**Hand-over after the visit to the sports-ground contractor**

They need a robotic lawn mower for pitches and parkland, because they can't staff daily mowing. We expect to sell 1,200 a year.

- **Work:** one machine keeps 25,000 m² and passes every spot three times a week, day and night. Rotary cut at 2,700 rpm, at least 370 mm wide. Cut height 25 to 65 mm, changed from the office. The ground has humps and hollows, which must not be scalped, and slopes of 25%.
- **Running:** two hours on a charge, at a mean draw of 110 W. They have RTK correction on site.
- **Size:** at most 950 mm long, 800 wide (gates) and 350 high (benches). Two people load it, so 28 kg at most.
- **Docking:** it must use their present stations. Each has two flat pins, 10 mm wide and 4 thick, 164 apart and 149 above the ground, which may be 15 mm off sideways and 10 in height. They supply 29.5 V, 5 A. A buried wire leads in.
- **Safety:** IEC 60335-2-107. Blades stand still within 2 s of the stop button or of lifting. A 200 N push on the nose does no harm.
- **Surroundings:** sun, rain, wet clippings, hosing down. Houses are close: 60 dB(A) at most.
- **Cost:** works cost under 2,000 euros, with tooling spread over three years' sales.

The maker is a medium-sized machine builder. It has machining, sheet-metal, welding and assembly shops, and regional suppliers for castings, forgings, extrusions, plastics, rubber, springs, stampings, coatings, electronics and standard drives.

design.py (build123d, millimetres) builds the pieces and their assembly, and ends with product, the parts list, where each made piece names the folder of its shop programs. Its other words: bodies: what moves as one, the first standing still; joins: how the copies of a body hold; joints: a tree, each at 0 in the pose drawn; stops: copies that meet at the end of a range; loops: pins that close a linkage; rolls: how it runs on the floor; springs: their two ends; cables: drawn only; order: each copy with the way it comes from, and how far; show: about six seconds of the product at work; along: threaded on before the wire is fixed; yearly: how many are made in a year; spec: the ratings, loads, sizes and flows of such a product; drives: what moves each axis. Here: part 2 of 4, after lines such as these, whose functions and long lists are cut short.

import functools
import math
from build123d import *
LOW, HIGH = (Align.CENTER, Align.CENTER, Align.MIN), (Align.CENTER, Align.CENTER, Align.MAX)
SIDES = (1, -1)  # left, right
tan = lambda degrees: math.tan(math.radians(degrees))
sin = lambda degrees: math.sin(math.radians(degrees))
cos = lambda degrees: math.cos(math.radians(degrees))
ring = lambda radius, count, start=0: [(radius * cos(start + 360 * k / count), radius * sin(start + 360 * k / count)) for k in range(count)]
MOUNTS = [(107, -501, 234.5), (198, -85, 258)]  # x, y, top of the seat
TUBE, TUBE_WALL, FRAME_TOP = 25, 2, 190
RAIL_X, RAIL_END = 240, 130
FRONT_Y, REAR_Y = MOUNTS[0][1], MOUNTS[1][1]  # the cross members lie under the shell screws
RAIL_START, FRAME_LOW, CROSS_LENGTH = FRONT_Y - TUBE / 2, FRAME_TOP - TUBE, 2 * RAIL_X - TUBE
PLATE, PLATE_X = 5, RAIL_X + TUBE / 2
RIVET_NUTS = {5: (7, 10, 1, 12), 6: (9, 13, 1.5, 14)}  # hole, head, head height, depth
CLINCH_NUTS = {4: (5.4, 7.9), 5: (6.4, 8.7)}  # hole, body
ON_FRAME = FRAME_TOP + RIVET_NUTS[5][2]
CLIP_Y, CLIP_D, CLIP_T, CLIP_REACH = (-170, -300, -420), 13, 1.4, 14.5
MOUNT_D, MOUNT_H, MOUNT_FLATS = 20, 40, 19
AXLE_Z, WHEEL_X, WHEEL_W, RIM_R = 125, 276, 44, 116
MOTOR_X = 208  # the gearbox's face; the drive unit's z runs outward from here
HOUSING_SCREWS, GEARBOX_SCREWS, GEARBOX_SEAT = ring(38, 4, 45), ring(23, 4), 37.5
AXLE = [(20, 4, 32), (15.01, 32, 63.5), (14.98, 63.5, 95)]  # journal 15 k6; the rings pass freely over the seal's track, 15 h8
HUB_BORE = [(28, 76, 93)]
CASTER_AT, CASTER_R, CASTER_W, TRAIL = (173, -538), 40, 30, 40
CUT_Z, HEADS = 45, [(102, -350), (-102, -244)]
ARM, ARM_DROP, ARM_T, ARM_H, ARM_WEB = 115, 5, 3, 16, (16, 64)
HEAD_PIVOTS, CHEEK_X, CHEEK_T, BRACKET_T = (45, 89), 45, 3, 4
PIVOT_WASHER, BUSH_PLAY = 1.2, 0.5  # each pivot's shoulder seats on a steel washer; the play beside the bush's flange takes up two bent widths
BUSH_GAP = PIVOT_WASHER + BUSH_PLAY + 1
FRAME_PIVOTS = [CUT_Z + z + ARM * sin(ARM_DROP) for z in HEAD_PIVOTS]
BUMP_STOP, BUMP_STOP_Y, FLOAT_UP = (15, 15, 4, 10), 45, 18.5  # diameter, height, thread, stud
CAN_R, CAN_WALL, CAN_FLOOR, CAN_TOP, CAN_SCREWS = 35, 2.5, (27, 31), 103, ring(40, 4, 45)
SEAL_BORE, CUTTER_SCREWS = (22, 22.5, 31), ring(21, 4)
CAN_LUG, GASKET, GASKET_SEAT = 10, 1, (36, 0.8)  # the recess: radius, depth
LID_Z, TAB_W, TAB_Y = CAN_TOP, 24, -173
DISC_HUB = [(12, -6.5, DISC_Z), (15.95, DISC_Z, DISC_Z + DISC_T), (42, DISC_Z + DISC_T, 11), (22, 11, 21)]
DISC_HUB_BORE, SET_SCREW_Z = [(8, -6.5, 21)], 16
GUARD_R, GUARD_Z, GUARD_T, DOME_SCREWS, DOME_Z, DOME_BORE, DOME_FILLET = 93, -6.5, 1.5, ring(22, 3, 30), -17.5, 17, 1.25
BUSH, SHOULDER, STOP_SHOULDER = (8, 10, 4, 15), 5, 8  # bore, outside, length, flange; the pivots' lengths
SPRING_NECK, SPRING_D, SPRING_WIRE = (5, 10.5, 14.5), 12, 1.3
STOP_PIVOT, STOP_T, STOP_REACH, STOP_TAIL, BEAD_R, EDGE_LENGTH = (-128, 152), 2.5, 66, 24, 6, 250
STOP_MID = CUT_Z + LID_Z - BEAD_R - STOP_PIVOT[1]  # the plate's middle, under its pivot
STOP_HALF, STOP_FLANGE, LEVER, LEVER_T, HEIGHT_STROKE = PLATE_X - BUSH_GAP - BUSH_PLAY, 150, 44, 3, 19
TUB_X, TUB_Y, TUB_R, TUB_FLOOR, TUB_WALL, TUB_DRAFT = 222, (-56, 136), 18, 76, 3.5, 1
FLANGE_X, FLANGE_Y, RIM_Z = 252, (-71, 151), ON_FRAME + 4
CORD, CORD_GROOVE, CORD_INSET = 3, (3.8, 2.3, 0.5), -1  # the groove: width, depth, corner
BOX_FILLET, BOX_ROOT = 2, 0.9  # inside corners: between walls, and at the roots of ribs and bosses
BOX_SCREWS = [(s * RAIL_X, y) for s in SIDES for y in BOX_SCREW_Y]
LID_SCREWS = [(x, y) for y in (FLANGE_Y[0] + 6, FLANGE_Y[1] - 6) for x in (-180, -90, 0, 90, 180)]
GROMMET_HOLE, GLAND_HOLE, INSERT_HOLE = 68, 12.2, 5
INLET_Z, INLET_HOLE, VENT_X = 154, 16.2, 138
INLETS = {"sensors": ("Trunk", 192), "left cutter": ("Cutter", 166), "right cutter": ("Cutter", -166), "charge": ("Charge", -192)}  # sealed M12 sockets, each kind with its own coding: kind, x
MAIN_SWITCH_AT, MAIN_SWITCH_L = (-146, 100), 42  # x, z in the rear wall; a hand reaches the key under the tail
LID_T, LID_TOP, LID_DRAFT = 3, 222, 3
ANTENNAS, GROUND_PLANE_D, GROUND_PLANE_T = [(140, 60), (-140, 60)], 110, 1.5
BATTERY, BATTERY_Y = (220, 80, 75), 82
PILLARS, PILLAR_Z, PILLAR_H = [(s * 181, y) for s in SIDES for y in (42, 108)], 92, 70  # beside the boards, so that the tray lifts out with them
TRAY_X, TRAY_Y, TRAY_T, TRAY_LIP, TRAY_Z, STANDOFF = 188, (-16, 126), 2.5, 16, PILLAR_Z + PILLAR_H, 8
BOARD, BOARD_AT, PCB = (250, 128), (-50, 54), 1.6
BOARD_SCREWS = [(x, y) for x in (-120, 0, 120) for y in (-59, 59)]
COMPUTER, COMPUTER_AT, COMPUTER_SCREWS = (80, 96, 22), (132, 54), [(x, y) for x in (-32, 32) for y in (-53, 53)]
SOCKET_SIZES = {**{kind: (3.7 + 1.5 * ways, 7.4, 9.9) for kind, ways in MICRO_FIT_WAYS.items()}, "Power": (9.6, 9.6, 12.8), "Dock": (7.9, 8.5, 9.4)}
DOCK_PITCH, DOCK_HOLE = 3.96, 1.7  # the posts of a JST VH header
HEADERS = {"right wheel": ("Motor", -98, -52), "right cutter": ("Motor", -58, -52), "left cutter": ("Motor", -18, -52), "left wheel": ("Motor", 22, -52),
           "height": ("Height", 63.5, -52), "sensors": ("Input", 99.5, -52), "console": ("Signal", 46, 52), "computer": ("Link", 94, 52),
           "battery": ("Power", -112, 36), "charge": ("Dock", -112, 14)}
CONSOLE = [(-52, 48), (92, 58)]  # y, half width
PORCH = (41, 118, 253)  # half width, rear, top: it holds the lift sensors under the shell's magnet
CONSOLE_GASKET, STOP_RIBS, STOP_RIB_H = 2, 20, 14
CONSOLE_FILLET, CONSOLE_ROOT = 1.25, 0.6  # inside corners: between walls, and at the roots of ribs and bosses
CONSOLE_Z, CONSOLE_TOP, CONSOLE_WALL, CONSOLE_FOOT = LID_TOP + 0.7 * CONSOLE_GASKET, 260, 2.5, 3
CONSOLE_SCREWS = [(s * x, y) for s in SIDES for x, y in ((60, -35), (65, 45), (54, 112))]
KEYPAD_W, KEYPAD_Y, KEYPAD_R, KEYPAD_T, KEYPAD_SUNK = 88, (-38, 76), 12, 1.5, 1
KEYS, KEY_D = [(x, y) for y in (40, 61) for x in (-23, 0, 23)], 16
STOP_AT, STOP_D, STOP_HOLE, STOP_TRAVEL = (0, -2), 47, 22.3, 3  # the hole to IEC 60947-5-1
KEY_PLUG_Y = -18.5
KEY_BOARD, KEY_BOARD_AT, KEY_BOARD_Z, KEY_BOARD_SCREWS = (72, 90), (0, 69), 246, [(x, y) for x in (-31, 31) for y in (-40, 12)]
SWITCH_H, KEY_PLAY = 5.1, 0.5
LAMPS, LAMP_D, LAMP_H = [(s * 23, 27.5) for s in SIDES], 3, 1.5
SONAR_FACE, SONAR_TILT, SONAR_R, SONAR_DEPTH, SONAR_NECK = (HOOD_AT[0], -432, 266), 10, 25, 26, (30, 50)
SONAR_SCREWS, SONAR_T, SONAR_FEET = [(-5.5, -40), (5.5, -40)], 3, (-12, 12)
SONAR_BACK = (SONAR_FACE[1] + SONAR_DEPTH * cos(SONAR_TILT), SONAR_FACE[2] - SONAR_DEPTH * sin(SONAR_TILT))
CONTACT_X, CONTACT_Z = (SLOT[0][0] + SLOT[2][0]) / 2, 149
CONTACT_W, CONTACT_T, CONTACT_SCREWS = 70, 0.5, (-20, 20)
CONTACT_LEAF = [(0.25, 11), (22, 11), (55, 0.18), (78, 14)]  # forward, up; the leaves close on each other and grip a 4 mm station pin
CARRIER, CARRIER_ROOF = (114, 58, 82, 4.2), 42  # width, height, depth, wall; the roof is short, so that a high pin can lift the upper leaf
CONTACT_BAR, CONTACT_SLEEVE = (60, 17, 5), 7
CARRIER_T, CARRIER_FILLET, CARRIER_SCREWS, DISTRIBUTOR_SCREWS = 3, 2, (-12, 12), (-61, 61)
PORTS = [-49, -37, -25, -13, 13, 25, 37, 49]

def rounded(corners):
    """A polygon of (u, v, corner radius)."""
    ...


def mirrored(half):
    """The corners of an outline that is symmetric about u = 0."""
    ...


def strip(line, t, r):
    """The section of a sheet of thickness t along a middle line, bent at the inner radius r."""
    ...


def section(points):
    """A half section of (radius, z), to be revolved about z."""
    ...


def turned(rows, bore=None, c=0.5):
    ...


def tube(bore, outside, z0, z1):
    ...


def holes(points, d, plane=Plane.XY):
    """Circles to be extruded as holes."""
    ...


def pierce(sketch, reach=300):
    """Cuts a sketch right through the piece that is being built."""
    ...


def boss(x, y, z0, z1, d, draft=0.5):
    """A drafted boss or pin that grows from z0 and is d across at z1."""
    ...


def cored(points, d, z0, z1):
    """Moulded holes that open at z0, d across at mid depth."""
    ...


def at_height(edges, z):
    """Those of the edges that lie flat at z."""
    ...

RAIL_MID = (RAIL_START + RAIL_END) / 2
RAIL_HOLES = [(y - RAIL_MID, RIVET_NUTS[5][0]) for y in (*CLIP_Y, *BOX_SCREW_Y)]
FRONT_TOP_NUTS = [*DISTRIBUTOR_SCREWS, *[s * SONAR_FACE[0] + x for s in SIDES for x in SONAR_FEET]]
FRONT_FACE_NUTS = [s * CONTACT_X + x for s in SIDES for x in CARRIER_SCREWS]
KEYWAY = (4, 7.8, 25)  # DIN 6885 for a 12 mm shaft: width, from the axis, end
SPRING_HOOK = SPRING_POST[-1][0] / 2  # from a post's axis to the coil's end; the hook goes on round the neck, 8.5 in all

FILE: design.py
def make_stop_lever():
    """Welded under the stop plate; the rod's pin runs in its slot."""
    under = STOP_MID - STOP_T / 2
    with BuildPart() as p:
        with BuildSketch(Plane.YZ):
            add(rounded([(12, under), (-40, under), (-40, under - 4), (-8, -LEVER - 12, 7), (8, -LEVER - 12, 7)]))
            with Locations((0, -LEVER - 2)):
                SlotCenterToCenter(6, 4.4, rotation=90, mode=Mode.SUBTRACT)
        extrude(amount=LEVER_T / 2, both=True)
    return p.part


def edge_section():
    with BuildSketch(mode=Mode.PRIVATE) as s:
        Circle(BEAD_R)
        Rectangle(BEAD_R + 1, STOP_T + 0.1, align=(Align.MIN, Align.CENTER), mode=Mode.SUBTRACT)
    return s.sketch


def make_stop_edge():
    with BuildPart() as p:
        extrude(Plane.YZ * edge_section(), EDGE_LENGTH / 2, both=True)
    return p.part


# ---------------------------------------------------------------- sealed box
def box_plan(inset, z):
    """The tub's outline under its flange, moved in by inset."""
    return Plane.XY.offset(z) * rounded([(x * (TUB_X - inset), y + w * inset, TUB_R - inset) for x, y, w in ((-1, TUB_Y[0], 1), (1, TUB_Y[0], 1), (1, TUB_Y[1], -1), (-1, TUB_Y[1], -1))])


def flange_plan(z):
    return Plane.XY.offset(z) * rounded(mirrored([(FLANGE_X, FLANGE_Y[0], 12), (FLANGE_X, FLANGE_Y[1], 12)]))


tub_inset = lambda z: (ON_FRAME - z) * tan(TUB_DRAFT)
on_front_wall = lambda x, z: Plane((x, TUB_Y[0] + tub_inset(z), z), x_dir=(1, 0, 0), z_dir=(0, -cos(TUB_DRAFT), -sin(TUB_DRAFT)))
on_rear_wall = lambda x, z: Plane((x, TUB_Y[1] - tub_inset(z), z), x_dir=(-1, 0, 0), z_dir=(0, cos(TUB_DRAFT), -sin(TUB_DRAFT)))
on_side_wall = lambda s: Plane((s * (TUB_X - tub_inset(AXLE_Z)), 0, AXLE_Z), x_dir=(0, s, 0), z_dir=(s * cos(TUB_DRAFT), 0, -sin(TUB_DRAFT)))
ROD_Z = STOP_PIVOT[1] - LEVER + (TUB_Y[0] - STOP_PIVOT[0]) * tan(TUB_DRAFT)
ACTUATOR_W, ACTUATOR_SCREWS = 42, [(x, y) for x in (-15.5, 15.5) for y in (-15.5, 15.5)]  # NEMA 17
ACTUATOR_GASKET, ACTUATOR_GAP = 1.5, 1  # closed-cell foam; steel rings round the screws set the gap
ACTUATOR_FACE = -TUB_WALL - ACTUATOR_GAP
TUB_DRILLED = [(on_front_wall(0, ROD_Z), [(0, 0)], 22.2), (on_front_wall(0, ROD_Z), ACTUATOR_SCREWS, 3.4), (on_front_wall(VENT_X, INLET_Z), [(0, 0)], GLAND_HOLE),
               (on_front_wall(0, INLET_Z), [(x, 0) for _, x in INLETS.values()], INLET_HOLE), (on_rear_wall(*MAIN_SWITCH_AT), [(0, 0)], STOP_HOLE)]


def rib(x0, y0, x1, y1, z, height, t=2):
    return Solid.extrude_taper(Face(Wire.make_polygon([(x0 - t / 2, y0 - t / 2, z), (x1 + t / 2, y0 - t / 2, z), (x1 + t / 2, y1 + t / 2, z), (x0 - t / 2, y1 + t / 2, z)][::1 if height > 0 else -1])), (0, 0, height), 0.7)


@functools.cache
def tub_moulding():
    floor, (bx, by, _) = TUB_FLOOR + TUB_WALL, BATTERY
    with BuildPart(mode=Mode.PRIVATE) as room:
        loft([box_plan(tub_inset(z) + TUB_WALL, z) for z in (floor, RIM_Z)])
        fillet(room.faces().sort_by(Axis.Z)[0].edges(), 3)
    with BuildPart() as p:
        loft([box_plan(tub_inset(z), z) for z in (TUB_FLOOR, ON_FRAME)])
        fillet(p.faces().sort_by(Axis.Z)[0].edges(), 3 + TUB_WALL)
        extrude(flange_plan(RIM_Z), RIM_Z - ON_FRAME, dir=(0, 0, -1), taper=1)
        fillet([e for e in at_height(p.edges(), ON_FRAME) if abs(e.center().X) < TUB_X + 1 and TUB_Y[0] - 1 < e.center().Y < TUB_Y[1] + 1], BOX_FILLET)
        add(room.part, mode=Mode.SUBTRACT)
        extrude(box_plan(CORD_INSET - CORD_GROOVE[0] / 2, RIM_Z) - box_plan(CORD_INSET + CORD_GROOVE[0] / 2, RIM_Z), CORD_GROOVE[1], dir=(0, 0, -1), mode=Mode.SUBTRACT)
        fillet(at_height(p.edges(), RIM_Z - CORD_GROOVE[1]), CORD_GROOVE[2])
        add([boss(x, y, ON_FRAME + 1, RIM_Z - 13, 9.6) for x, y in LID_SCREWS] + [boss(x, y, floor - 1, PILLAR_Z, 9.6) for x, y in PILLARS])
        fillet(p.edges(Select.NEW), BOX_ROOT)
        add([rib(-80, y, 80, y, floor - 1, 11) for y in (BATTERY_Y - by / 2 - 1.6, BATTERY_Y + by / 2 + 1.6)]  # the battery's cradle
            + [rib(x, BATTERY_Y - 25, x, BATTERY_Y + 25, floor - 1, 11) for x in (-bx / 2 - 1.6, bx / 2 + 1.6)])
        fillet(p.edges(Select.NEW), BOX_ROOT)
        cored(LID_SCREWS, INSERT_HOLE + 0.02, RIM_Z, RIM_Z - 10.5)
        cored(PILLARS, INSERT_HOLE + 0.02, PILLAR_Z, floor + 0.5)
        pierce(holes(BOX_SCREWS, 6.6) + holes([(0, AXLE_Z)], GROMMET_HOLE, Plane.YZ))
    return p.part


def make_tub():
    with BuildPart() as p:
        add(tub_moulding())
        for plane, points, d in TUB_DRILLED:
            pierce(holes(points, d, plane), 6)
    return p.part


def make_actuator_gasket():
    with BuildPart() as p:
        with BuildSketch():
            RectangleRounded(ACTUATOR_W, ACTUATOR_W, 5)
        extrude(amount=ACTUATOR_GASKET)
        pierce(holes([(0, 0)], 22.2) + holes(ACTUATOR_SCREWS, 6.1))
    return p.part


LID_WAY = (0, KEY_BOARD_AT[1] + KEY_PLUG_Y, 32)  # the console's cables pass here: x, y, diameter
BAY_X, BAY_Y, BAY_R = CONSOLE[0][1] + 12, (TUB_Y[0] + 2, TUB_Y[0] + 22), 8  # a bay in the lid's front wall carries the flat top out under the console's gasket
BAY_WALL, BAY_EDGE, BAY_DRAFT = 3.5, 1.5, 1


def lid_bay(grow, top):
    """The bay's inside, moved out by grow."""
    plan = rounded(mirrored([(BAY_X + grow, y + way * grow, BAY_R + grow) for y, way in zip(BAY_Y, (-1, 1))]))
    with BuildPart(mode=Mode.PRIVATE) as bay:
        extrude(Plane.XY.offset(RIM_Z) * plan, top - RIM_Z, dir=(0, 0, 1), taper=BAY_DRAFT)
        fillet(bay.faces().sort_by(Axis.Z)[-1].edges(), BAY_EDGE)
    return bay.part


def make_box_lid():
    lean, ceiling = lambda z: (z - RIM_Z) * tan(LID_DRAFT), LID_TOP - LID_T
    with BuildPart(mode=Mode.PRIVATE) as room:
        loft([box_plan(lean(z) + TUB_WALL, z) for z in (RIM_Z, ceiling)])
        fillet(room.faces().sort_by(Axis.Z)[-1].edges(), 4)
    with BuildPart() as p:
        loft([box_plan(lean(z) + TUB_WALL - LID_T, z) for z in (RIM_Z, LID_TOP)])
        fillet(p.faces().sort_by(Axis.Z)[-1].edges(), 4 + LID_T)
        add(lid_bay(BAY_WALL, LID_TOP))
        extrude(flange_plan(RIM_Z), LID_T, dir=(0, 0, 1), taper=1)
        fillet(p.edges(Select.NEW), BOX_FILLET)
        add([room.part, lid_bay(0, ceiling)], mode=Mode.SUBTRACT)
        add([rib(x, TUB_Y[0] + 14, x, TUB_Y[1] - 14, ceiling + 1, -7) for x in (-156, -95, 95, 156)] + [boss(x, y, ceiling + 1, LID_TOP - 12.5, 7.5) for x, y in CONSOLE_SCREWS])
        fillet(p.edges(Select.NEW), BOX_ROOT)
        add([boss(x, y, LID_TOP, CONSOLE_Z, 7, 3) for x, y in CONSOLE_SCREWS])  # the console bears on these, not on its gasket
        cored(CONSOLE_SCREWS, 2.8, CONSOLE_Z, CONSOLE_Z - 11.4)
        pierce(holes(LID_SCREWS, 4.8) + holes(BOX_SCREWS, 6.6) + holes(ANTENNAS, GLAND_HOLE) + holes([LID_WAY[:2]], LID_WAY[2]))
    return p.part


TRAY_STANDOFFS = [(BOARD_AT[0] + x, BOARD_AT[1] + y) for x, y in BOARD_SCREWS] + [(COMPUTER_AT[0] + x, COMPUTER_AT[1] + y) for x, y in COMPUTER_SCREWS]


def make_tray():
    with BuildPart() as p:
        extrude(Plane.YZ * strip([(TRAY_Y[0], TRAY_LIP), *[(y, TRAY_T / 2) for y in TRAY_Y], (TRAY_Y[1], TRAY_LIP)], TRAY_T, TRAY_T), TRAY_X, both=True)
        pierce(holes(PILLARS, 4.8) + holes(TRAY_STANDOFFS, 4.2))
    return p.part


PAD = (180, 60, 10)  # soft foam, 10 kPa at a quarter's squeeze: it holds the battery down with four times its weight


def make_battery_pad():
    with BuildPart() as p:
        with BuildSketch():
            RectangleRounded(*PAD[:2], 5)
        extrude(amount=PAD[2])
    return p.part


def make_antenna_ground_plane():
    with BuildPart() as p:
        revolve(tube(17.2, GROUND_PLANE_D, 0, GROUND_PLANE_T), Axis.Z)  # an O-ring lies in the hole
    return p.part


def board(size, screws, d):
    with BuildPart() as p:
        with BuildSketch():
            RectangleRounded(*size, 3)
        extrude(amount=PCB)
        pierce(holes(screws, d))
    return p.part


def make_drive_board():
    _, x, y = HEADERS["charge"]
    with BuildPart() as p:
        add(board(BOARD, BOARD_SCREWS, 3.2))
        pierce(holes([(x + s * DOCK_PITCH / 2, y) for s in SIDES], DOCK_HOLE))
    return p.part


def make_keypad_board():
    return board(KEY_BOARD, KEY_BOARD_SCREWS, 3.2)


# ---------------------------------------------------------------- console
def console_plan(grow, z):
    return Plane.XY.offset(z) * rounded(mirrored([(half + grow, y + way * grow, 10 + grow) for (y, half), way in zip(CONSOLE, (-1, 1))]))


def keypad_plan(grow, z):
    return Plane.XY.offset(z) * rounded(mirrored([(KEYPAD_W / 2 + grow, y + way * grow, KEYPAD_R + grow) for y, way in zip(KEYPAD_Y, (-1, 1))]))


def porch_plan(grow, z):
    return Plane.XY.offset(z) * rounded(mirrored([(PORCH[0] + grow, y, 7 + grow) for y in (CONSOLE[1][0] - 25, PORCH[1] + grow)]))


def console_foot(z):
    return Plane.XY.offset(z) * rounded(mirrored([(CONSOLE[0][1] + 18, CONSOLE[0][0] - 8, 14), (CONSOLE[1][1] + 18, PORCH[1] + 8, 14)]))


KEY_BOARD_POSTS = [(KEY_BOARD_AT[0] + x, KEY_BOARD_AT[1] + y) for x, y in KEY_BOARD_SCREWS]
PANEL_Z, PANEL_T, KEY_HOLE = CONSOLE_TOP - KEYPAD_SUNK, 2, 17


def make_console():
    grow, ceiling = lambda z: (CONSOLE_TOP - z) * tan(1.5), PANEL_Z - PANEL_T
    with BuildPart(mode=Mode.PRIVATE) as room:
        loft([console_plan(grow(z) - CONSOLE_WALL, z) for z in (CONSOLE_Z, ceiling)])
        fillet(room.faces().sort_by(Axis.Z)[-1].edges(), CONSOLE_FILLET)
    with BuildPart(mode=Mode.PRIVATE) as porch_room:
        loft([porch_plan(grow(z) - CONSOLE_WALL, z) for z in (CONSOLE_Z, PORCH[2] - CONSOLE_WALL)])
        fillet(porch_room.faces().sort_by(Axis.Z)[-1].edges(), CONSOLE_FILLET)
    with BuildPart(mode=Mode.PRIVATE) as porch:
        loft([porch_plan(grow(z), z) for z in (CONSOLE_Z, PORCH[2])])
        fillet(porch.faces().sort_by(Axis.Z)[-1].edges(), 3)
    (front, narrow), (rear, wide) = CONSOLE
    reach = lambda y: narrow + (wide - narrow) * (y - front) / (rear - front) - 2
    with BuildPart() as p:
        loft([console_plan(grow(z), z) for z in (CONSOLE_Z, CONSOLE_TOP)])
        fillet(p.faces().sort_by(Axis.Z)[-1].edges(), 3.5)
        add(porch.part)
        fillet([e for e in p.edges(Select.NEW) if e.center().Z > CONSOLE_Z + 1], CONSOLE_FILLET)
        extrude(console_foot(CONSOLE_Z), CONSOLE_FOOT, dir=(0, 0, 1), taper=1)
        fillet(at_height(p.edges(Select.NEW), CONSOLE_Z + CONSOLE_FOOT), CONSOLE_FILLET)
        add([room.part, porch_room.part], mode=Mode.SUBTRACT)
        add([rib(-reach(y), y, reach(y), y, ceiling + 0.5, -STOP_RIB_H - 0.5, 1.6) for y in (STOP_AT[1] - STOP_RIBS, STOP_AT[1] + STOP_RIBS)])  # the ribs round the stop button
        fillet(p.edges(Select.NEW), CONSOLE_ROOT)
        add([rib(s * STOP_RIBS, front + 2, s * STOP_RIBS, STOP_AT[1] + STOP_RIBS - 0.5, ceiling + 0.5, 1 - STOP_RIB_H, 1.6) for s in SIDES])
        fillet(p.edges(Select.NEW), CONSOLE_ROOT)
        extrude(keypad_plan(0.2, PANEL_Z), 2, dir=(0, 0, 1), mode=Mode.SUBTRACT)
        with Locations((0, KEYPAD_Y[1] - 1, CONSOLE_TOP - 0.6)):  # the shallow channel behind the keypad
            Box(56, 30, 2, align=(Align.CENTER, Align.MIN, Align.MIN), mode=Mode.SUBTRACT)
        add([boss(x, y, ceiling + 1, KEY_BOARD_Z + PCB, 6) for x, y in KEY_BOARD_POSTS])
        fillet(p.edges(Select.NEW), CONSOLE_ROOT)
        extrude(holes(KEY_BOARD_POSTS, 2.3, Plane.XY.offset(KEY_BOARD_Z + PCB)), 9, mode=Mode.SUBTRACT)
        pierce(holes(KEYS, KEY_HOLE) + holes([STOP_AT], STOP_HOLE) + holes(LAMPS, LAMP_D) + holes(CONSOLE_SCREWS, 4))
    return p.part


def make_console_gasket():
    with BuildPart() as p:
        extrude(console_foot(0) - console_plan(-2, 0) - porch_plan(-2, 0), CONSOLE_GASKET, dir=(0, 0, 1))
        pierce(holes(CONSOLE_SCREWS, 7.6))
    return p.part


def make_keypad():
    """A rubber mat with six keys, whose plungers reach the switches; z = 0 on the panel."""
    with BuildPart() as p:
        extrude(keypad_plan(0, 0), KEYPAD_T, dir=(0, 0, 1))
        add([boss(x, y, KEYPAD_T, KEYPAD_T + 0.7, KEY_D - 1, 35) for x, y in KEYS] + [boss(x, y, 0, KEY_BOARD_Z + PCB + SWITCH_H + KEY_PLAY - PANEL_Z, 3.5, 3) for x, y in KEYS])
        pierce(holes([STOP_AT], 29) + holes(LAMPS, LAMP_D + 1))
    return p.part


# ---------------------------------------------------------------- sonars and charging contacts
SONAR_WALL, SONAR_BORE, SONAR_WAY = 2.2, 36.4, 12  # the sensor is bedded in silicone behind the bezel; its plug passes the bracket


def make_sonar_holder():
    """z along the beam from the open back; the neck points down."""
    r, top, w, (neck, drop) = SONAR_R, SONAR_DEPTH, SONAR_WALL, SONAR_NECK
    draft = top * tan(1)
    def stem(inset):
        return Solid.extrude_taper(rounded(mirrored([(neck / 2 - inset, 0), (neck / 2 - inset, -drop + inset, 5 - inset)])).face(), (0, 0, top - 2.5 - inset), 1)
    outside = [(SONAR_BORE / 2, 0), (r + draft, 0), (r, top, 1.5), (SONAR_BORE / 2, top)]
    inside = [(0, 0), (r + draft - w, 0), (r - w, top - w, 0.6), (0, top - w)]
    with BuildPart() as p:
        revolve(section(outside), Axis.Z)
        add(stem(0) - Solid.make_cylinder(r - 1, top))
        revolve(section(inside), Axis.Z, mode=Mode.SUBTRACT)
        add(stem(w) - Solid.make_cylinder(r - 4, top), mode=Mode.SUBTRACT)
        add([boss(x, y, top - 3.5, 0, 6) for x, y in SONAR_SCREWS])
        cored(SONAR_SCREWS, 2.3, 0, 9)
    return p.part


SONAR_SEAT = Plane((0, *SONAR_BACK), x_dir=(1, 0, 0), z_dir=(0, -cos(SONAR_TILT), sin(SONAR_TILT)))


def make_sonar_bracket():
    """Its upright closes the holder's back."""
    t, z, half = SONAR_T, ON_FRAME + SONAR_T / 2, 22
    mid = SONAR_SEAT.offset(-t / 2)
    knee, neck = mid.from_local_coords((0, (z - mid.origin.Z) / cos(SONAR_TILT))), mid.from_local_coords((0, -5))
    with BuildPart() as p:
        extrude(Plane.YZ * strip([(RAIL_START, z), (knee.Y, knee.Z), (neck.Y, neck.Z)], t, t), half, both=True)
        extrude(holes([(0, 0)], 2 * SONAR_R + 1, SONAR_SEAT), -t)
        pierce(holes([(x, FRONT_Y) for x in SONAR_FEET], 5.5) + holes(SONAR_SCREWS, 3.3, SONAR_SEAT) + holes([(0, 0)], SONAR_WAY, SONAR_SEAT))
    return p.part


def make_charging_contact():
    """z forward from its back, y up."""
    with BuildPart() as p:
        extrude(Plane.YZ * strip([(up, out) for out, up in CONTACT_LEAF[::-1]] + [(-up, out) for out, up in CONTACT_LEAF], CONTACT_T, 1.5), CONTACT_W / 2, both=True)
        extrude(holes([(x, 0) for x in CONTACT_SCREWS], 4.4), 1, mode=Mode.SUBTRACT)
    return p.part


CARRIER_UP = FRAME_TOP - TUBE / 2 - CONTACT_Z


def make_contact_bar():
    """Lies in the contact's fold as the nut of both its screws."""
    with BuildPart() as p:
        with BuildSketch():
            RectangleRounded(*CONTACT_BAR[:2], 2)
        extrude(amount=CONTACT_BAR[2])
        pierce(holes([(x, 0) for x in CONTACT_SCREWS], 4))  # M4
    return p.part


def make_contact_carrier():
    """The dark pocket behind a nose slot: it insulates the contact and guides the station's pin. It stands 18 mm clear of the shell."""
    w, h, depth, wall = CARRIER
    middle = (0, CARRIER_UP - 8 - h / 2)
    with BuildPart() as p:
        with BuildSketch():
            with Locations(middle):
                RectangleRounded(w, h, 7)
        extrude(amount=depth, taper=0.55)
        extrude(rounded(mirrored([(36, 0), (22, CARRIER_UP + 10, 6)])), CARRIER_T, dir=(0, 0, 1), taper=1)
        fillet(at_height(p.edges(Select.NEW), CARRIER_T), CARRIER_FILLET)
        with BuildSketch(Plane.XY.offset(CARRIER_T)):
            with Locations(middle):
                RectangleRounded(w - 2 * wall, h - 2 * wall, 7 - wall)
        extrude(amount=depth, taper=-1.05, mode=Mode.SUBTRACT)
        fillet(at_height(p.edges(Select.LAST), CARRIER_T), CARRIER_FILLET)
        pierce(Plane.YZ * rounded([(h, CARRIER_ROOF), (12, CARRIER_ROOF), (0, depth + 1), (h, depth + 1)]))
        pierce(holes([(x, 0) for x in CONTACT_SCREWS], CONTACT_SLEEVE + 0.3) + holes([(x, CARRIER_UP) for x in CARRIER_SCREWS], 5.6))
    return p.part


# ---------------------------------------------------------------- standard parts
SCREW_HEADS = {("ISO7380", 4): (7.6, 2.2), ("ISO7380", 5): (9.5, 2.75), ("ISO4762", 4): (7, 4), ("ISO7045", 3): (5.6, 2.4), ("ISO7045", 6): (12, 4.6),
               ("TAPPING", 2.9): (5.5, 2.4), ("TAPPING", 3.5): (6.6, 2.9), ("ISO4017", 8): (13, 5.3)}
BEARINGS = {"608": (8, 22, 7), "6001": (12, 28, 8), "6002": (15, 32, 9)}


def hexagon(flats, z0, z1):
    extrude(Plane.XY.offset(z0) * Face(Wire.make_polygon([(x, y, 0) for x, y in ring(flats / 2 / cos(30), 6)])), z1 - z0, dir=(0, 0, 1))


def hex_socket(flats, top, depth):
    extrude(Plane.XY.offset(top) * Face(Wire.make_polygon([(x, y, 0) for x, y in ring(flats / 2 / cos(30), 6)])), depth, dir=(0, 0, -1), mode=Mode.SUBTRACT)


def lathe(points):
    """A part that is one revolved outline."""
    with BuildPart() as p:
        revolve(section(points), Axis.Z)
    return p.part


def sleeve(bore, outside, z0, z1):
    return lathe([(bore / 2, z0), (outside / 2, z0), (outside / 2, z1), (bore / 2, z1)])


@functools.cache
def screw(kind, d, length):
    head, k = SCREW_HEADS[kind, d]
    tip = [(0, -length), (0.3, -length), (d / 2, 0.8 * d - length)] if kind == "TAPPING" else [(0, -length), (0.39 * d, -length), (d / 2, 0.11 * d - length)]
    crown = {"ISO7380": [(head / 2, 0.15 * k), (0.36 * head, 0.8 * k, k), (0.21 * head, k)], "ISO4762": [(head / 2, k, 0.4)], "ISO4017": [(head / 2 - 0.1, k)]}
    with BuildPart() as p:
        revolve(section([*tip, (d / 2, 0), (head / 2 - 0.1 * (kind == "ISO4017"), 0), *crown.get(kind, [(head / 2, 0.9 * k, 0.4 * k), (0.2 * head, k)]), (0, k)]), Axis.Z)
        if kind == "ISO4017":
            hexagon(head, 0, k)
        elif kind in crown:
            hex_socket(0.62 * d if kind == "ISO7380" else 0.75 * d, k, 0.55 * k)
        else:
            with Locations((0, 0, k)), PolarLocations(0, 2, angular_range=180):
                Box(0.52 * head, 0.17 * d, 0.6 * k, align=HIGH, mode=Mode.SUBTRACT)
    return p.part


@functools.cache
def step_screw(thread, length, shoulder, grip, head, k):
    """The shoulder seats on z = 0."""
    with BuildPart() as p:
        revolve(turned([(thread, -length, 0), (shoulder - 0.03, 0, grip), (head, grip, grip + k)], c=0.2), Axis.Z)
        hex_socket(3, grip + k, 0.7 * k)
    return p.part


def set_screw():
    with BuildPart() as p:
        revolve(turned([(4, -6, 0)], c=0.45), Axis.Z)
        hex_socket(2, 0, 2.3)
    return p.part


@functools.cache
def nut(d, flats, height, collar=0):
    with BuildPart() as p:
        hexagon(flats, 0, height)
        if collar:
            revolve(section([(0, height), (0.47 * flats, height), (0.4 * flats, collar), (0, collar)]), Axis.Z)
        pierce(holes([(0, 0)], d))
    return p.part


def bearing_ring(size, outer):
    bore, outside, w = BEARINGS[size]
    r, rim = (bore + 0.32 * (outside - bore)) / 2, (outside - 0.25 * (outside - bore)) / 2
    shields = [(r, 0.3), (rim, 0.3), (rim, 0), (outside / 2, 0, 0.3), (outside / 2, w, 0.3), (rim, w), (rim, w - 0.3), (r, w - 0.3)]
    return lathe(shields if outer else [(bore / 2, 0), (r, 0), (r, w), (bore / 2, w)])


def rivet_nut(d):
    hole, head, high, depth = RIVET_NUTS[d]
    neck, bulge = depth / 2 + 0.5, [(hole / 2, -TUBE_WALL - 1.2), (head / 2, -TUBE_WALL - 1.2, 0.5), (head / 2, -TUBE_WALL, 0.5), (hole / 2, -TUBE_WALL)]  # as set
    return lathe([(d / 2, -depth), (hole / 2, -depth), *bulge, (hole / 2, 0), (head / 2, 0), (head / 2, high), (d / 2 + 0.3, high), (d / 2 + 0.3, -neck), (d / 2, -neck)])


def clinch_nut(d):
    hole, body = CLINCH_NUTS[d]
    return lathe([(d / 2, -0.9), (hole / 2, -0.9), (hole / 2, 0), (body / 2, 0), (body / 2, 2), (d / 2, 2)])


def circlip(groove, width, lug):
    """DIN 471, as it sits in its groove."""
    r = groove / 2
    with BuildPart() as p:
        with BuildSketch():
            with Locations((0, 0.2 * width)):
                Circle(r + 0.8 * width)
            with Locations((0, -0.6 * r)):
                Rectangle(10, r + lug, align=(Align.CENTER, Align.MAX))
            Circle(r + lug, mode=Mode.INTERSECT)
            Circle(r, mode=Mode.SUBTRACT)
            Rectangle(3.3, 2 * (r + lug), align=(Align.CENTER, Align.MAX), mode=Mode.SUBTRACT)
        extrude(amount=1)
    return p.part


def e_clip():
    """DIN 6799 for a 3.2 groove; it opens toward +y."""
    with BuildPart() as p:
        with BuildSketch():
            Circle(3.5)
            Circle(1.6, mode=Mode.SUBTRACT)
            Rectangle(2.7, 4, align=(Align.CENTER, Align.MIN), mode=Mode.SUBTRACT)
        extrude(amount=0.6)
    return p.part


FORK_D, CLIP_SEAT = 10, 10.3


def clevis_pin():
    """Its head bears on z = 0."""
    groove = -CLIP_SEAT - 0.65
    return lathe([(0, -13), (1.6, -13), (2, -12.6), (2, groove), (1.6, groove), (1.6, -CLIP_SEAT), (2, -CLIP_SEAT), (2, 0), (3, 0), (3, 1), (0, 1)])


def shaft_seal(shaft, outside):
    """Its air side lies on z = 0."""
    r, big = shaft / 2, outside / 2
    return lathe([(r + 0.8, 0), (big, 0, 0.4), (big, 7), (big - 1.5, 7), (big - 1.5, 1.5), (r + 2.4, 1.5), (r + 2.4, 6), (r + 0.8, 6), (r, 4.8), (r, 4.4), (r + 0.8, 2.5)])


def o_ring(bore, cord):
    with BuildPart() as p:
        Torus((bore + cord) / 2, cord / 2)
    return p.part


def lid_seal():
    path = box_plan(CORD_INSET, 0).wire()
    with BuildPart() as p:
        sweep(Plane(path @ 0, z_dir=path % 0) * Face(Wire.make_circle(CORD / 2)), path)
    return p.part


def flanged_bush():
    bore, outside, length, flange = BUSH
    return lathe([(bore / 2, 1 - length), (outside / 2 - 0.3, 1 - length), (outside / 2 + 0.02, 1.5 - length), (outside / 2 + 0.02, 0), (flange / 2, 0), (flange / 2, 1), (bore / 2, 1)])


def tube_plug():
    inside = TUBE - 2 * TUBE_WALL
    with BuildPart() as p:
        Box(TUBE, TUBE, 4, align=LOW)
        fillet(p.faces().sort_by(Axis.Z)[-1].edges(), 1.6)
        Box(inside + 0.06, inside + 0.06, 13, align=HIGH)  # its fins, squeezed in the tube
        Box(inside - 4, inside - 4, 13, align=HIGH, mode=Mode.SUBTRACT)
    return p.part


def cable_clip():
    """The cable runs along y above x = 0."""
    r = CLIP_D / 2
    with BuildPart() as p:
        with BuildSketch(Plane.XZ):
            Rectangle(CLIP_REACH + 6, 2 * CLIP_T, align=(Align.MIN, Align.MIN))
            with Locations((0, r + CLIP_T)):
                Circle(r + CLIP_T)
                Circle(r, mode=Mode.SUBTRACT)
        extrude(amount=6, both=True)
        pierce(holes([(CLIP_REACH, 0)], 5.3))
    return p.part


GLAND_H = 22


def gland():
    with BuildPart() as p:
        revolve(section([(0, -8), (6, -8), (6, 5.5), (8.3, 5.5), (8.3, GLAND_H, 4), (0, GLAND_H)]), Axis.Z)
        hexagon(15, 0, 3.5)
        pierce(holes([(0, 0)], 7))
    return p.part


INLET_OUT, INLET_IN, INLET_PLUG = 10, TUB_WALL + 8, 48  # from the outside of the wall


def inlet_socket():
    """An M12 socket that is put through the wall from inside, with its pigtail; z = 0 on the wall's outside."""
    with BuildPart() as p:
        revolve(section([(0, -INLET_IN), (7, -INLET_IN), (7, -TUB_WALL), (8, -TUB_WALL), (8, INLET_OUT, 0.5), (6, INLET_OUT), (6, 1), (0, 1)]), Axis.Z)
        hexagon(20, -TUB_WALL - 3, -TUB_WALL)
    return p.part


def inlet_plug():
    return lathe([(0, 2), (6, 2), (6, INLET_OUT), (7.5, INLET_OUT, 0.5), (7.5, 21, 0.5), (7, 21), (7, 36), (4.5, INLET_PLUG), (0, INLET_PLUG)])


def vent_plug():
    with BuildPart() as p:
        revolve(section([(0, -10), (6, -10), (6, 4), (7.8, 4), (7.8, 6.5, 1), (0, 6.5)]), Axis.Z)
        hexagon(16, 0, 4)
    return p.part


def grommet(through, hole, wall, rim):
    """Its groove takes the wall from z = 0 down."""
    bore, r, lip = through / 2, hole / 2, hole / 2 + 1.2 * rim
    return lathe([(bore, -wall - rim, 0.4 * rim), (lip, -wall - rim, 0.6 * rim), (lip, -wall), (r, -wall), (r, 0), (lip, 0), (lip, rim, 0.6 * rim), (bore, rim, 0.4 * rim)])


def pillar():
    with BuildPart() as p:
        hexagon(7, 0, PILLAR_H)
        Cylinder(2, 8, align=HIGH)
        revolve(tube(0, 4, PILLAR_H - 10, PILLAR_H), Axis.Z, mode=Mode.SUBTRACT)
    return p.part


def ring_terminal():
    """The wire leaves along +y."""
    with BuildPart() as p:
        extrude(rounded(mirrored([(4, -4, 3.9), (4, 9)])), 0.8, dir=(0, 0, 1))
        extrude(holes([(0, 2.6)], 5, Plane.XZ.offset(-8.5)), -10)
        pierce(holes([(0, 0)], 4.3))
    return p.part


# ---------------------------------------------------------------- bought units
GEARMOTOR_L, CUTTER_MOTOR_TOP, SHAFT_END = 145, 86, GUARD_Z - 6.7


def mount_plate(upper):
    """A steel end of the rubber mount, with a hexagon for a spanner."""
    top = MOUNT_H
    with BuildPart() as p:
        if upper:
            hexagon(MOUNT_FLATS, top - 2, top)
            revolve(tube(0, 9.4, top - 9, top - 2), Axis.Z)
            revolve(tube(0, 6, top - 8, top), Axis.Z, mode=Mode.SUBTRACT)
        else:
            hexagon(MOUNT_FLATS, 0, 2)
            revolve(section([(0, -15), (2.4, -15), (3, -14.4), (3, 0), (0, 0)]), Axis.Z)
    return p.part


def buffer_stud(d, _, thread, stud):
    """The steel end of a rubber buffer with one stud."""
    return lathe([(0, -stud), (0.4 * thread, -stud), (thread / 2, 0.1 * thread - stud), (thread / 2, 0), (d / 2, 0), (d / 2, 2), (0, 2)])


def buffer_rubber(d, height, *_):
    return lathe([(0, 2), (d / 2, 2), (d / 2, height), (0, height)])


def mount_rubber():
    return lathe([(0, 2), (MOUNT_D / 2, 2), (MOUNT_D / 2, MOUNT_H - 2), (4.7, MOUNT_H - 2), (4.7, MOUNT_H - 9), (0, MOUNT_H - 9)])


def gearmotor_case():
    """z = 0 on the gearbox's face."""
    with BuildPart() as p:
        revolve(turned([(50, -GEARMOTOR_L, -133), (55, -133, -58), (56, -58, 0), (31.95, 0, 2)]), Axis.Z)
        revolve(tube(0, 12, -20, 2), Axis.Z, mode=Mode.SUBTRACT)
        extrude(holes(GEARBOX_SCREWS, 4), -10, mode=Mode.SUBTRACT)
    return p.part


def gearmotor_shaft():
    with BuildPart() as p:
        revolve(turned([(11.97, -19.9, 24)]), Axis.Z)
        with Locations((5.5, 0, 6)):
            Box(4, KEYWAY[0] - 0.04, 16, align=LOW)
    return p.part

def keyless_bush():
    (outside, z0, z1), bore = HUB_BORE[0], AXLE[2][0]
    with BuildPart() as p:
        revolve(turned([(outside + 0.03, z0, z1 + 2)], [(bore - 0.03, z0, z1 + 2)]), Axis.Z)  # as tightened
        extrude(holes(ring(10.8, 4, 45), 5.5, Plane.XY.offset(z1 + 2)), 3)
        extrude(holes(ring(10.8, 4, 45), 2.7, Plane.XY.offset(z1 + 3.2)), 2, mode=Mode.SUBTRACT)
    return p.part


def cutter_motor_case():
    face = CAN_FLOOR[1]
    with BuildPart() as p:
        revolve(turned([(21.95, face - 1.5, face), (57, face, CUTTER_MOTOR_TOP)]), Axis.Z)
        revolve(tube(0, 10, face - 2, CUTTER_MOTOR_TOP - 8), Axis.Z, mode=Mode.SUBTRACT)
        extrude(holes(CUTTER_SCREWS, 4, Plane.XY.offset(face)), 8, mode=Mode.SUBTRACT)
    return p.part


def cutter_motor_shaft():
    shoulder = DISC_HUB[-1][2]
    with BuildPart() as p:
        revolve(turned([(7.98, SHAFT_END, shoulder), (9.98, shoulder, CUTTER_MOTOR_TOP - 8.1)], c=0.3), Axis.Z)
        revolve(tube(0, 4, SHAFT_END, SHAFT_END + 12), Axis.Z, mode=Mode.SUBTRACT)
        with Locations((4.5, 0, SET_SCREW_Z)):
            Box(2, 10, 8, mode=Mode.SUBTRACT)  # the flat for the set screw
    return p.part


ROD_REACH = (TUB_Y[0] + tub_inset(ROD_Z) - STOP_PIVOT[0]) / cos(TUB_DRAFT)  # from the wall to the fork's pin


def actuator_case():
    """z = 0 on the outside of the box's wall."""
    with BuildPart() as p:
        with BuildSketch(Plane.XY.offset(ACTUATOR_FACE)):
            RectangleRounded(ACTUATOR_W, ACTUATOR_W, 5)
        extrude(amount=-62)
        revolve(turned([(22, ACTUATOR_FACE, 0), (15, 0, 32)]), Axis.Z)
        revolve(tube(0, 6.05, -50, 32), Axis.Z, mode=Mode.SUBTRACT)
        extrude(holes(ACTUATOR_SCREWS, 3, Plane.XY.offset(ACTUATOR_FACE)), -6, mode=Mode.SUBTRACT)
    return p.part


def actuator_rod():
    with BuildPart() as p:
        revolve(turned([(6, -20, ROD_REACH - 19), (FORK_D, ROD_REACH - 19, ROD_REACH + 6)]), Axis.Z)
        with Locations((0, 0, ROD_REACH - 14)):
            Box(LEVER_T + 1, 12, 22, align=LOW, mode=Mode.SUBTRACT)
        pierce(holes([(0, ROD_REACH)], 4.1, Plane.YZ))
    return p.part


def block(size, corner, flange=None, screws=(), d=0):
    """A cased unit that stands on z = 0, with a flange (x, y, thickness) for its screws."""
    with BuildPart() as p:
        Box(*size, align=LOW)
        fillet([e for e in p.edges() if e.center().Z > 0.1 or not flange], corner)
        if flange:
            with BuildSketch():
                RectangleRounded(*flange[:2], corner)
            extrude(amount=flange[2])
            pierce(holes(screws, d))
    return p.part


PLUG_H, DISTRIBUTOR, PORT_Z = 9, (110, 22, 16), 8


def header_socket(kind):
    w, deep, high = SOCKET_SIZES[kind]
    with BuildPart() as p:
        Box(w, deep, high, align=LOW)
        with Locations((0, 0, 2)):
            Box(w - 2, deep - 2, high, align=LOW, mode=Mode.SUBTRACT)
        with Locations((0, -deep / 2, high - 3)):
            Box(2, 2.4, 1.5)  # the latch's catch
    return p.part


def header_plug(kind):
    w, deep, high = SOCKET_SIZES[kind]
    with BuildPart() as p:
        with Locations((0, 0, high)):
            Box(w, deep, PLUG_H, align=LOW)
            Box(w - 2, deep - 2, high - 2.5, align=HIGH)
        with Locations((0, -deep / 2, high + 1)):
            Box(4, 4, PLUG_H - 2, align=LOW)  # the latch
    return p.part


def distributor():
    with BuildPart() as p:
        add(block(DISTRIBUTOR, 2, (134, DISTRIBUTOR[1], 3), [(x, 0) for x in DISTRIBUTOR_SCREWS], 5.5))
        extrude(holes([(x, PORT_Z) for x in PORTS], 8, Plane.XZ.offset(-DISTRIBUTOR[1] / 2)), 7, mode=Mode.SUBTRACT)
    return p.part


def stop_body():
    """z = 0 on the panel."""
    return lathe([(0, -30), (10.8, -30), (10.8, -11), (11, -11), (11, 0), (14.25, 0), (14.25, 3), (8.05, 3), (8.05, -10), (0, -10)])


def stop_button():
    r, under = STOP_D / 2, 3 + STOP_TRAVEL
    return lathe([(0, -6), (8, -6), (8, under), (r, under, 0.6), (r, under + 5, 3), (0.45 * r, under + 6, 60), (0, under + 6)])


def main_switch():
    """Put through the wall from inside; z = 0 on the wall's outside."""
    back = -TUB_WALL - MAIN_SWITCH_L
    return lathe([(0, back), (15, back, 2), (15, -TUB_WALL), (11, -TUB_WALL), (11, 9, 0.5), (4, 9), (4, -10), (0, -10)])


def main_key():
    with BuildPart() as p:
        revolve(turned([(7.95, -9.9, 13)]), Axis.Z)
        extrude(Plane.XZ * rounded(mirrored([(5, 11), (13, 16, 3), (13, 28, 6)])), 2.5, both=True)
    return p.part


def sonar_sensor():
    """Its horn looks through the holder's bezel."""
    ledge, face = SONAR_DEPTH - SONAR_WALL, SONAR_DEPTH - 1.5
    return lathe([(0, -6), (3, -6), (4, 0.3), (21, 0.3), (21, ledge), (18, ledge), (18, face), (14, face, 2), (9.3, 17), (9, 16), (8.2, 17), (0, 17)])


HALL_H, COIL_H, ANTENNA_H, ANTENNA_STUD = 24, 30, 16, 12


# ---------------------------------------------------------------- where each copy sits, and in which order it is fitted
PLACES, BODIES, JOINS, ORDER = {}, {"frame": []}, [], []
WORLD, UP, DOWN, AFT, AHEAD = Location(), (0, 0, 1), (0, 0, -1), (0, 1, 0), (0, -1, 0)
frame = lambda origin, z_dir, x_dir=None: Location(Plane(origin=origin, x_dir=x_dir, z_dir=z_dir))
point = lambda at, *p: tuple(round(v, 3) for v in (at * Pos(*p)).position)
axis = lambda at: tuple(round(v, 5) for v in Plane(at).z_dir)
against = lambda way: tuple(-v for v in way)
spots = lambda at, points, z=0, flip=False: [at * Pos(u, v, z) * Rot(180 * flip, 0, 0) for u, v in points]
on_axis = lambda at, z, flip=False: spots(at, [(0, 0)], z, flip)[0]


def place(name, at, body="frame"):
    PLACES.setdefault(name, []).append(at)
    BODIES.setdefault(body, []).append(f"{name}-{len(PLACES[name])}")
    return BODIES[body][-1]


def fit(steps, name, where, body="frame", way=None, travel=40, **joined):
    """Places one copy or several, which come along way or down their own z axis, and joins them (press=copy, weld=copy ...)."""
    places = where if isinstance(where, list) else [where]
    names = [place(name, at, body) for at in places]
    JOINS.extend([copy, other, how] for how, other in joined.items() for copy in names)
    ways = [way or axis(at) for at in places]
    steps.extend({"put": [c for c, w in zip(names, ways) if w == one], "from": one, "travel": travel} for one in dict.fromkeys(ways))
    return names if places is where else names[0]


def fit_group(steps, name, inner, way, travel=150):
    steps.extend([{"group": name, "steps": inner}, {"put": [f"@{name}"], "from": way, "travel": travel}])


def fit_unit(steps, parts, at, way=None, travel=50):
    """The parts (name, body) of one bought unit go in together."""
    names = [place(name, at, body) for name, body in parts]
    steps.append({"put": names, "from": way or axis(at), "travel": travel})
    return names


def fit_bearing(steps, size, at, outer_body, inner_body, way=None, travel=50, seat=None, shaft=None):
    """One ring is pressed, into seat or onto shaft; the other slides into place."""
    outer, inner = fit_unit(steps, [(f"Bearing {size}-2RS outer ring", outer_body), (f"Bearing {size}-2RS inner ring", inner_body)], at, way, travel)
    JOINS.append([outer, seat, "press"] if seat else [inner, shaft, "press"])
    return inner


def copies(name, piece):
    return [at * piece for at in PLACES[name]]


def fit_buffer(steps, name, at):
    stud, rubber = fit_unit(steps, [(f"{name} stud", "frame"), (name, "frame")], at)
    return rubber


def fit_gland(steps, at, wall, body="frame", name="Cable gland"):
    fit(steps, name, at, body)
    fit(steps, "Gland locknut", on_axis(at, -wall, True), body)


SIDE_NAMES, TUBE_Z = dict(zip(SIDES, ("left", "right"))), FRAME_TOP - TUBE / 2
outward = lambda s, x, y, z: frame((s * x, y, z), (s, 0, 0), (0, s, 0))
drive_frame = lambda s: outward(s, MOTOR_X, 0, AXLE_Z)
pivot_y = lambda y: y - ARM * cos(ARM_DROP)
PIVOT_SCREW, STOP_SCREW = "Pivot screw, thread lock", "Stop plate screw, thread lock"
M5_SCREW, M4_SCREW, M3_SCREW = "Screw M5x16, thread lock", "Screw M4x10, thread lock", "Screw M3x8, thread lock"

# the welded frame
front_member = fit(ORDER, "Front cross member", Pos(0, FRONT_Y, TUBE_Z))
RAILS = [fit(ORDER, "Side rail", Pos(s * RAIL_X, RAIL_MID, TUBE_Z) * Rot(0, 0, 90), way=(s, 0, 0), weld=front_member) for s in SIDES]
rear_member = fit(ORDER, "Rear cross member", Pos(0, REAR_Y, TUBE_Z), weld=RAILS[0])
JOINS.append([rear_member, RAILS[1], "weld"])
for s, rail, (x, y), bracket_name in zip(SIDES, RAILS, HEADS, ("Short head bracket", "Long head bracket")):
    steps = []
    plate = fit(steps, "Motor plate", frame((s * (PLATE_X + PLATE / 2) - PLATE / 2, 0, AXLE_Z), (1, 0, 0), AFT), weld=rail)
    fit(steps, "Clinch nut M5", spots(drive_frame(s), HOUSING_SCREWS, PLATE_X - MOTOR_X, True), press=plate)
    fit_group(ORDER, f"{SIDE_NAMES[s]} motor plate", steps, (s, 0, 0))
    plate = fit(ORDER, "Caster plate", Pos(s * CASTER_AT[0], CASTER_AT[1], FRAME_LOW - PLATE / 2) * Rot(0, 90 - 90 * s, 0), way=DOWN, weld=rail)
    JOINS.append([plate, front_member, "weld"])
    steps = []
    bracket = fit(steps, bracket_name, Pos(x, pivot_y(y), 0), weld=front_member)
    fit(steps, "Clinch nut M5", [Pos(x, pivot_y(y), z) * outward(-c, BRACKET_T - CHEEK_X, 0, 0) for c in SIDES for z in FRAME_PIVOTS], press=bracket)
    fit(steps, "Clinch nut M4", Pos(x, pivot_y(y) + BUMP_STOP_Y, FRAME_TOP), press=bracket)
    fit_group(ORDER, f"{SIDE_NAMES[s]} head bracket", steps, UP)
for s, rail in zip(SIDES, RAILS):
    fit(ORDER, "Rivet nut M5", spots(WORLD, [(s * RAIL_X, y + RAIL_MID) for y, _ in RAIL_HOLES], FRAME_TOP), stake=rail)
    fit(ORDER, "Tube plug", [frame((s * RAIL_X, y, TUBE_Z), way, (1, 0, 0)) for y, way in ((RAIL_START, AHEAD), (RAIL_END, AFT))], press=rail)
fit(ORDER, "Rivet nut M5", spots(WORLD, [(x, FRONT_Y) for x in FRONT_TOP_NUTS], FRAME_TOP) + [frame((x, RAIL_START, TUBE_Z), AHEAD) for x in FRONT_FACE_NUTS], stake=front_member)
for (x, y, _), member in zip(MOUNTS, (front_member, rear_member)):
    fit(ORDER, "Rivet nut M6", spots(WORLD, [(x, y), (-x, y)], FRAME_TOP), stake=member)

# the cutting heads: each gets its arms on the bench, and the rear one is hung first
SPRINGS, LIDS, UPPER_ARMS, BUMP_STOPS = [], {}, {}, {}
HEAD_STEPS = {side: [] for side in SIDE_NAMES.values()}


def fit_pivots(steps, s, x, y, heights, post, body, way):
    """The washers and shoulder screws at one end of a head's arms; the spring's post is on the inner side."""
    seats = [(c, z) for c in SIDES for z in heights]
    fit(steps, "Large washer M5", [Pos(x, 0, 0) * outward(c, CHEEK_X, y, z) for c, z in seats], body, way)
    for c, z in seats:
        fit(steps, "Spring post" if (c, z) == (-s, post) else PIVOT_SCREW, Pos(x, 0, 0) * outward(c, CHEEK_X + PIVOT_WASHER, y, z), body)


for (s, side), (x, y), lid_name in zip(SIDE_NAMES.items(), HEADS, ("Long head lid", "Short head lid")):
    steps, hang, at, head = [], HEAD_STEPS[side], Pos(x, y, CUT_Z), f"{side} head"
    can = fit(steps, "Motor can", at, head)
    fit(steps, "Cutter seal", on_axis(at, SEAL_BORE[1]), head, DOWN, press=can)
    fit_unit(steps, [("Cutting motor", head), ("Cutting motor shaft", f"{side} disc")], at, travel=130)
    fit(steps, "Bonded seal", spots(at, CUTTER_SCREWS, CAN_FLOOR[0], True), head)
    fit(steps, M4_SCREW, spots(at, CUTTER_SCREWS, CAN_FLOOR[0] - 1, True), head)
    fit(steps, "Can gasket", on_axis(at, CAN_TOP - GASKET_SEAT[1]), head)
    inner = []
    LIDS[side] = fit(inner, lid_name, at, head)
    fit(inner, "Clinch nut M5", [at * outward(-c, CHEEK_T - CHEEK_X, 0, z) for c in SIDES for z in HEAD_PIVOTS], head, press=LIDS[side])
    fit_gland(inner, on_axis(at, LID_Z + CHEEK_T), CHEEK_T, head)
    fit_group(steps, f"{side} head lid", inner, UP)
    fit(steps, M4_SCREW, spots(at, CAN_SCREWS, LID_Z + CHEEK_T), head)
    for level_name, z in zip(("lower", "upper"), FRAME_PIVOTS):
        inner, body, along = [], f"{side} {level_name} arm", Pos(x, pivot_y(y), z) * Rot(-ARM_DROP, 0, 0)
        arm = fit(inner, "Arm", along, body)
        fit(inner, "Pivot bush", [along * outward(-c, -CHEEK_X - BUSH_GAP, end, 0) for c in SIDES for end in (0, ARM)], body, press=arm)
        fit_group(steps, body, inner, AHEAD, 80)
    UPPER_ARMS[side], posts = arm, [(pivot_y(y), FRAME_PIVOTS[1]), (y, CUT_Z + HEAD_PIVOTS[0])]
    fit_pivots(steps, s, x, y, [CUT_Z + z for z in HEAD_PIVOTS], posts[1][1], head, AFT)
    BUMP_STOPS[side] = fit_buffer(hang, "Bump stop", Pos(x, pivot_y(y) + BUMP_STOP_Y, FRAME_TOP - BRACKET_T) * Rot(180, 0, 0))
    fit_group(hang, head, steps, DOWN)
    fit_pivots(hang, s, x, pivot_y(y), FRAME_PIVOTS, posts[0][1], "frame", AHEAD)
    ends = [Vector(x - s * (CHEEK_X + PIVOT_WASHER + sum(SPRING_NECK[1:]) / 2), *pivot) for pivot in posts]
    line = (ends[1] - ends[0]).normalized()
    spring = fit(hang, "Balance spring", frame(ends[0] + line * SPRING_HOOK, line), f"{side} upper arm", (-s, 0, 0), 20)
    SPRINGS.append({"copy": spring, "from": ["frame", list(ends[0] + line * SPRING_HOOK)], "to": [head, list(ends[1] - line * SPRING_HOOK)]})
ORDER += HEAD_STEPS["right"] + HEAD_STEPS["left"]

# the stop plate; its pivot screws go in from outside
steps, STOP_PLATE_AT = [], Pos(0, *STOP_PIVOT)
for n, s in enumerate(SIDES, 1):
    fit(ORDER, "Pivot bush", outward(-s, -PLATE_X, *STOP_PIVOT), press=f"Motor plate-{n}")
stop_plate = fit(steps, "Stop plate", STOP_PLATE_AT, "stop plate")
fit(steps, "Stop lever", STOP_PLATE_AT, "stop plate", DOWN, weld=stop_plate)
fit(steps, "Clinch nut M5", [outward(-s, STOP_T - STOP_HALF, *STOP_PIVOT) for s in SIDES], "stop plate", press=stop_plate)
fit(steps, "Stop edge", STOP_PLATE_AT * Pos(0, -STOP_REACH, STOP_MID), "stop plate", AHEAD, glue=stop_plate)
fit_group(ORDER, "stop plate", steps, DOWN)
fit(ORDER, "Large washer M5", [outward(s, STOP_HALF, *STOP_PIVOT) for s in SIDES], "stop plate", DOWN)
fit(ORDER, STOP_SCREW, [outward(s, STOP_HALF + PIVOT_WASHER, *STOP_PIVOT) for s in SIDES], "stop plate")

# the tub with the height actuator, its sockets and the main switch
steps, ROD_AT, SWITCH_AT = [], Location(on_front_wall(0, ROD_Z)), Location(on_rear_wall(*MAIN_SWITCH_AT))
inlet_frame = lambda name: Location(on_front_wall(INLETS[name][1], INLET_Z))
tub = fit(steps, "Tub", WORLD)
fit(steps, "Insert", spots(WORLD, LID_SCREWS, RIM_Z) + spots(WORLD, PILLARS, PILLAR_Z), press=tub)
for s in SIDES:
    fit(steps, "Grommet", Location(on_side_wall(s)), snap=tub)
fit(steps, "Actuator gasket", on_axis(ROD_AT, -TUB_WALL, True))
fit(steps, "Support ring", spots(ROD_AT, ACTUATOR_SCREWS, -TUB_WALL, True))
fit_unit(steps, [("Height actuator", "frame"), ("Height rod", "height rod")], ROD_AT, against(axis(ROD_AT)), 90)
fit(steps, M3_SCREW, spots(ROD_AT, ACTUATOR_SCREWS))
for name, (kind, _) in INLETS.items():
    fit(steps, f"{kind} socket", inlet_frame(name), way=against(axis(inlet_frame(name))))
    fit(steps, "Socket nut", inlet_frame(name))
fit_gland(steps, Location(on_front_wall(VENT_X, INLET_Z)), TUB_WALL, name="Vent plug")
fit(steps, "Main switch", SWITCH_AT, way=against(axis(SWITCH_AT)))
fit(steps, "Stop switch nut", SWITCH_AT)
fit(steps, "Main switch key", SWITCH_AT, "main key")
ORDER += [{"group": "tub", "steps": steps}, {"put": ["@tub"], "path": [[0, 0, 0.5], [0, 200, 0]]}]
FORK_PIN_AT = ROD_AT * frame((FORK_D / 2, 0, ROD_REACH), (1, 0, 0), (0, 0, 1))
pin = fit(ORDER, "Fork pin", FORK_PIN_AT, "height rod")
fit(ORDER, "Fork pin clip", on_axis(FORK_PIN_AT, -CLIP_SEAT, True), "height rod", DOWN, snap=pin)
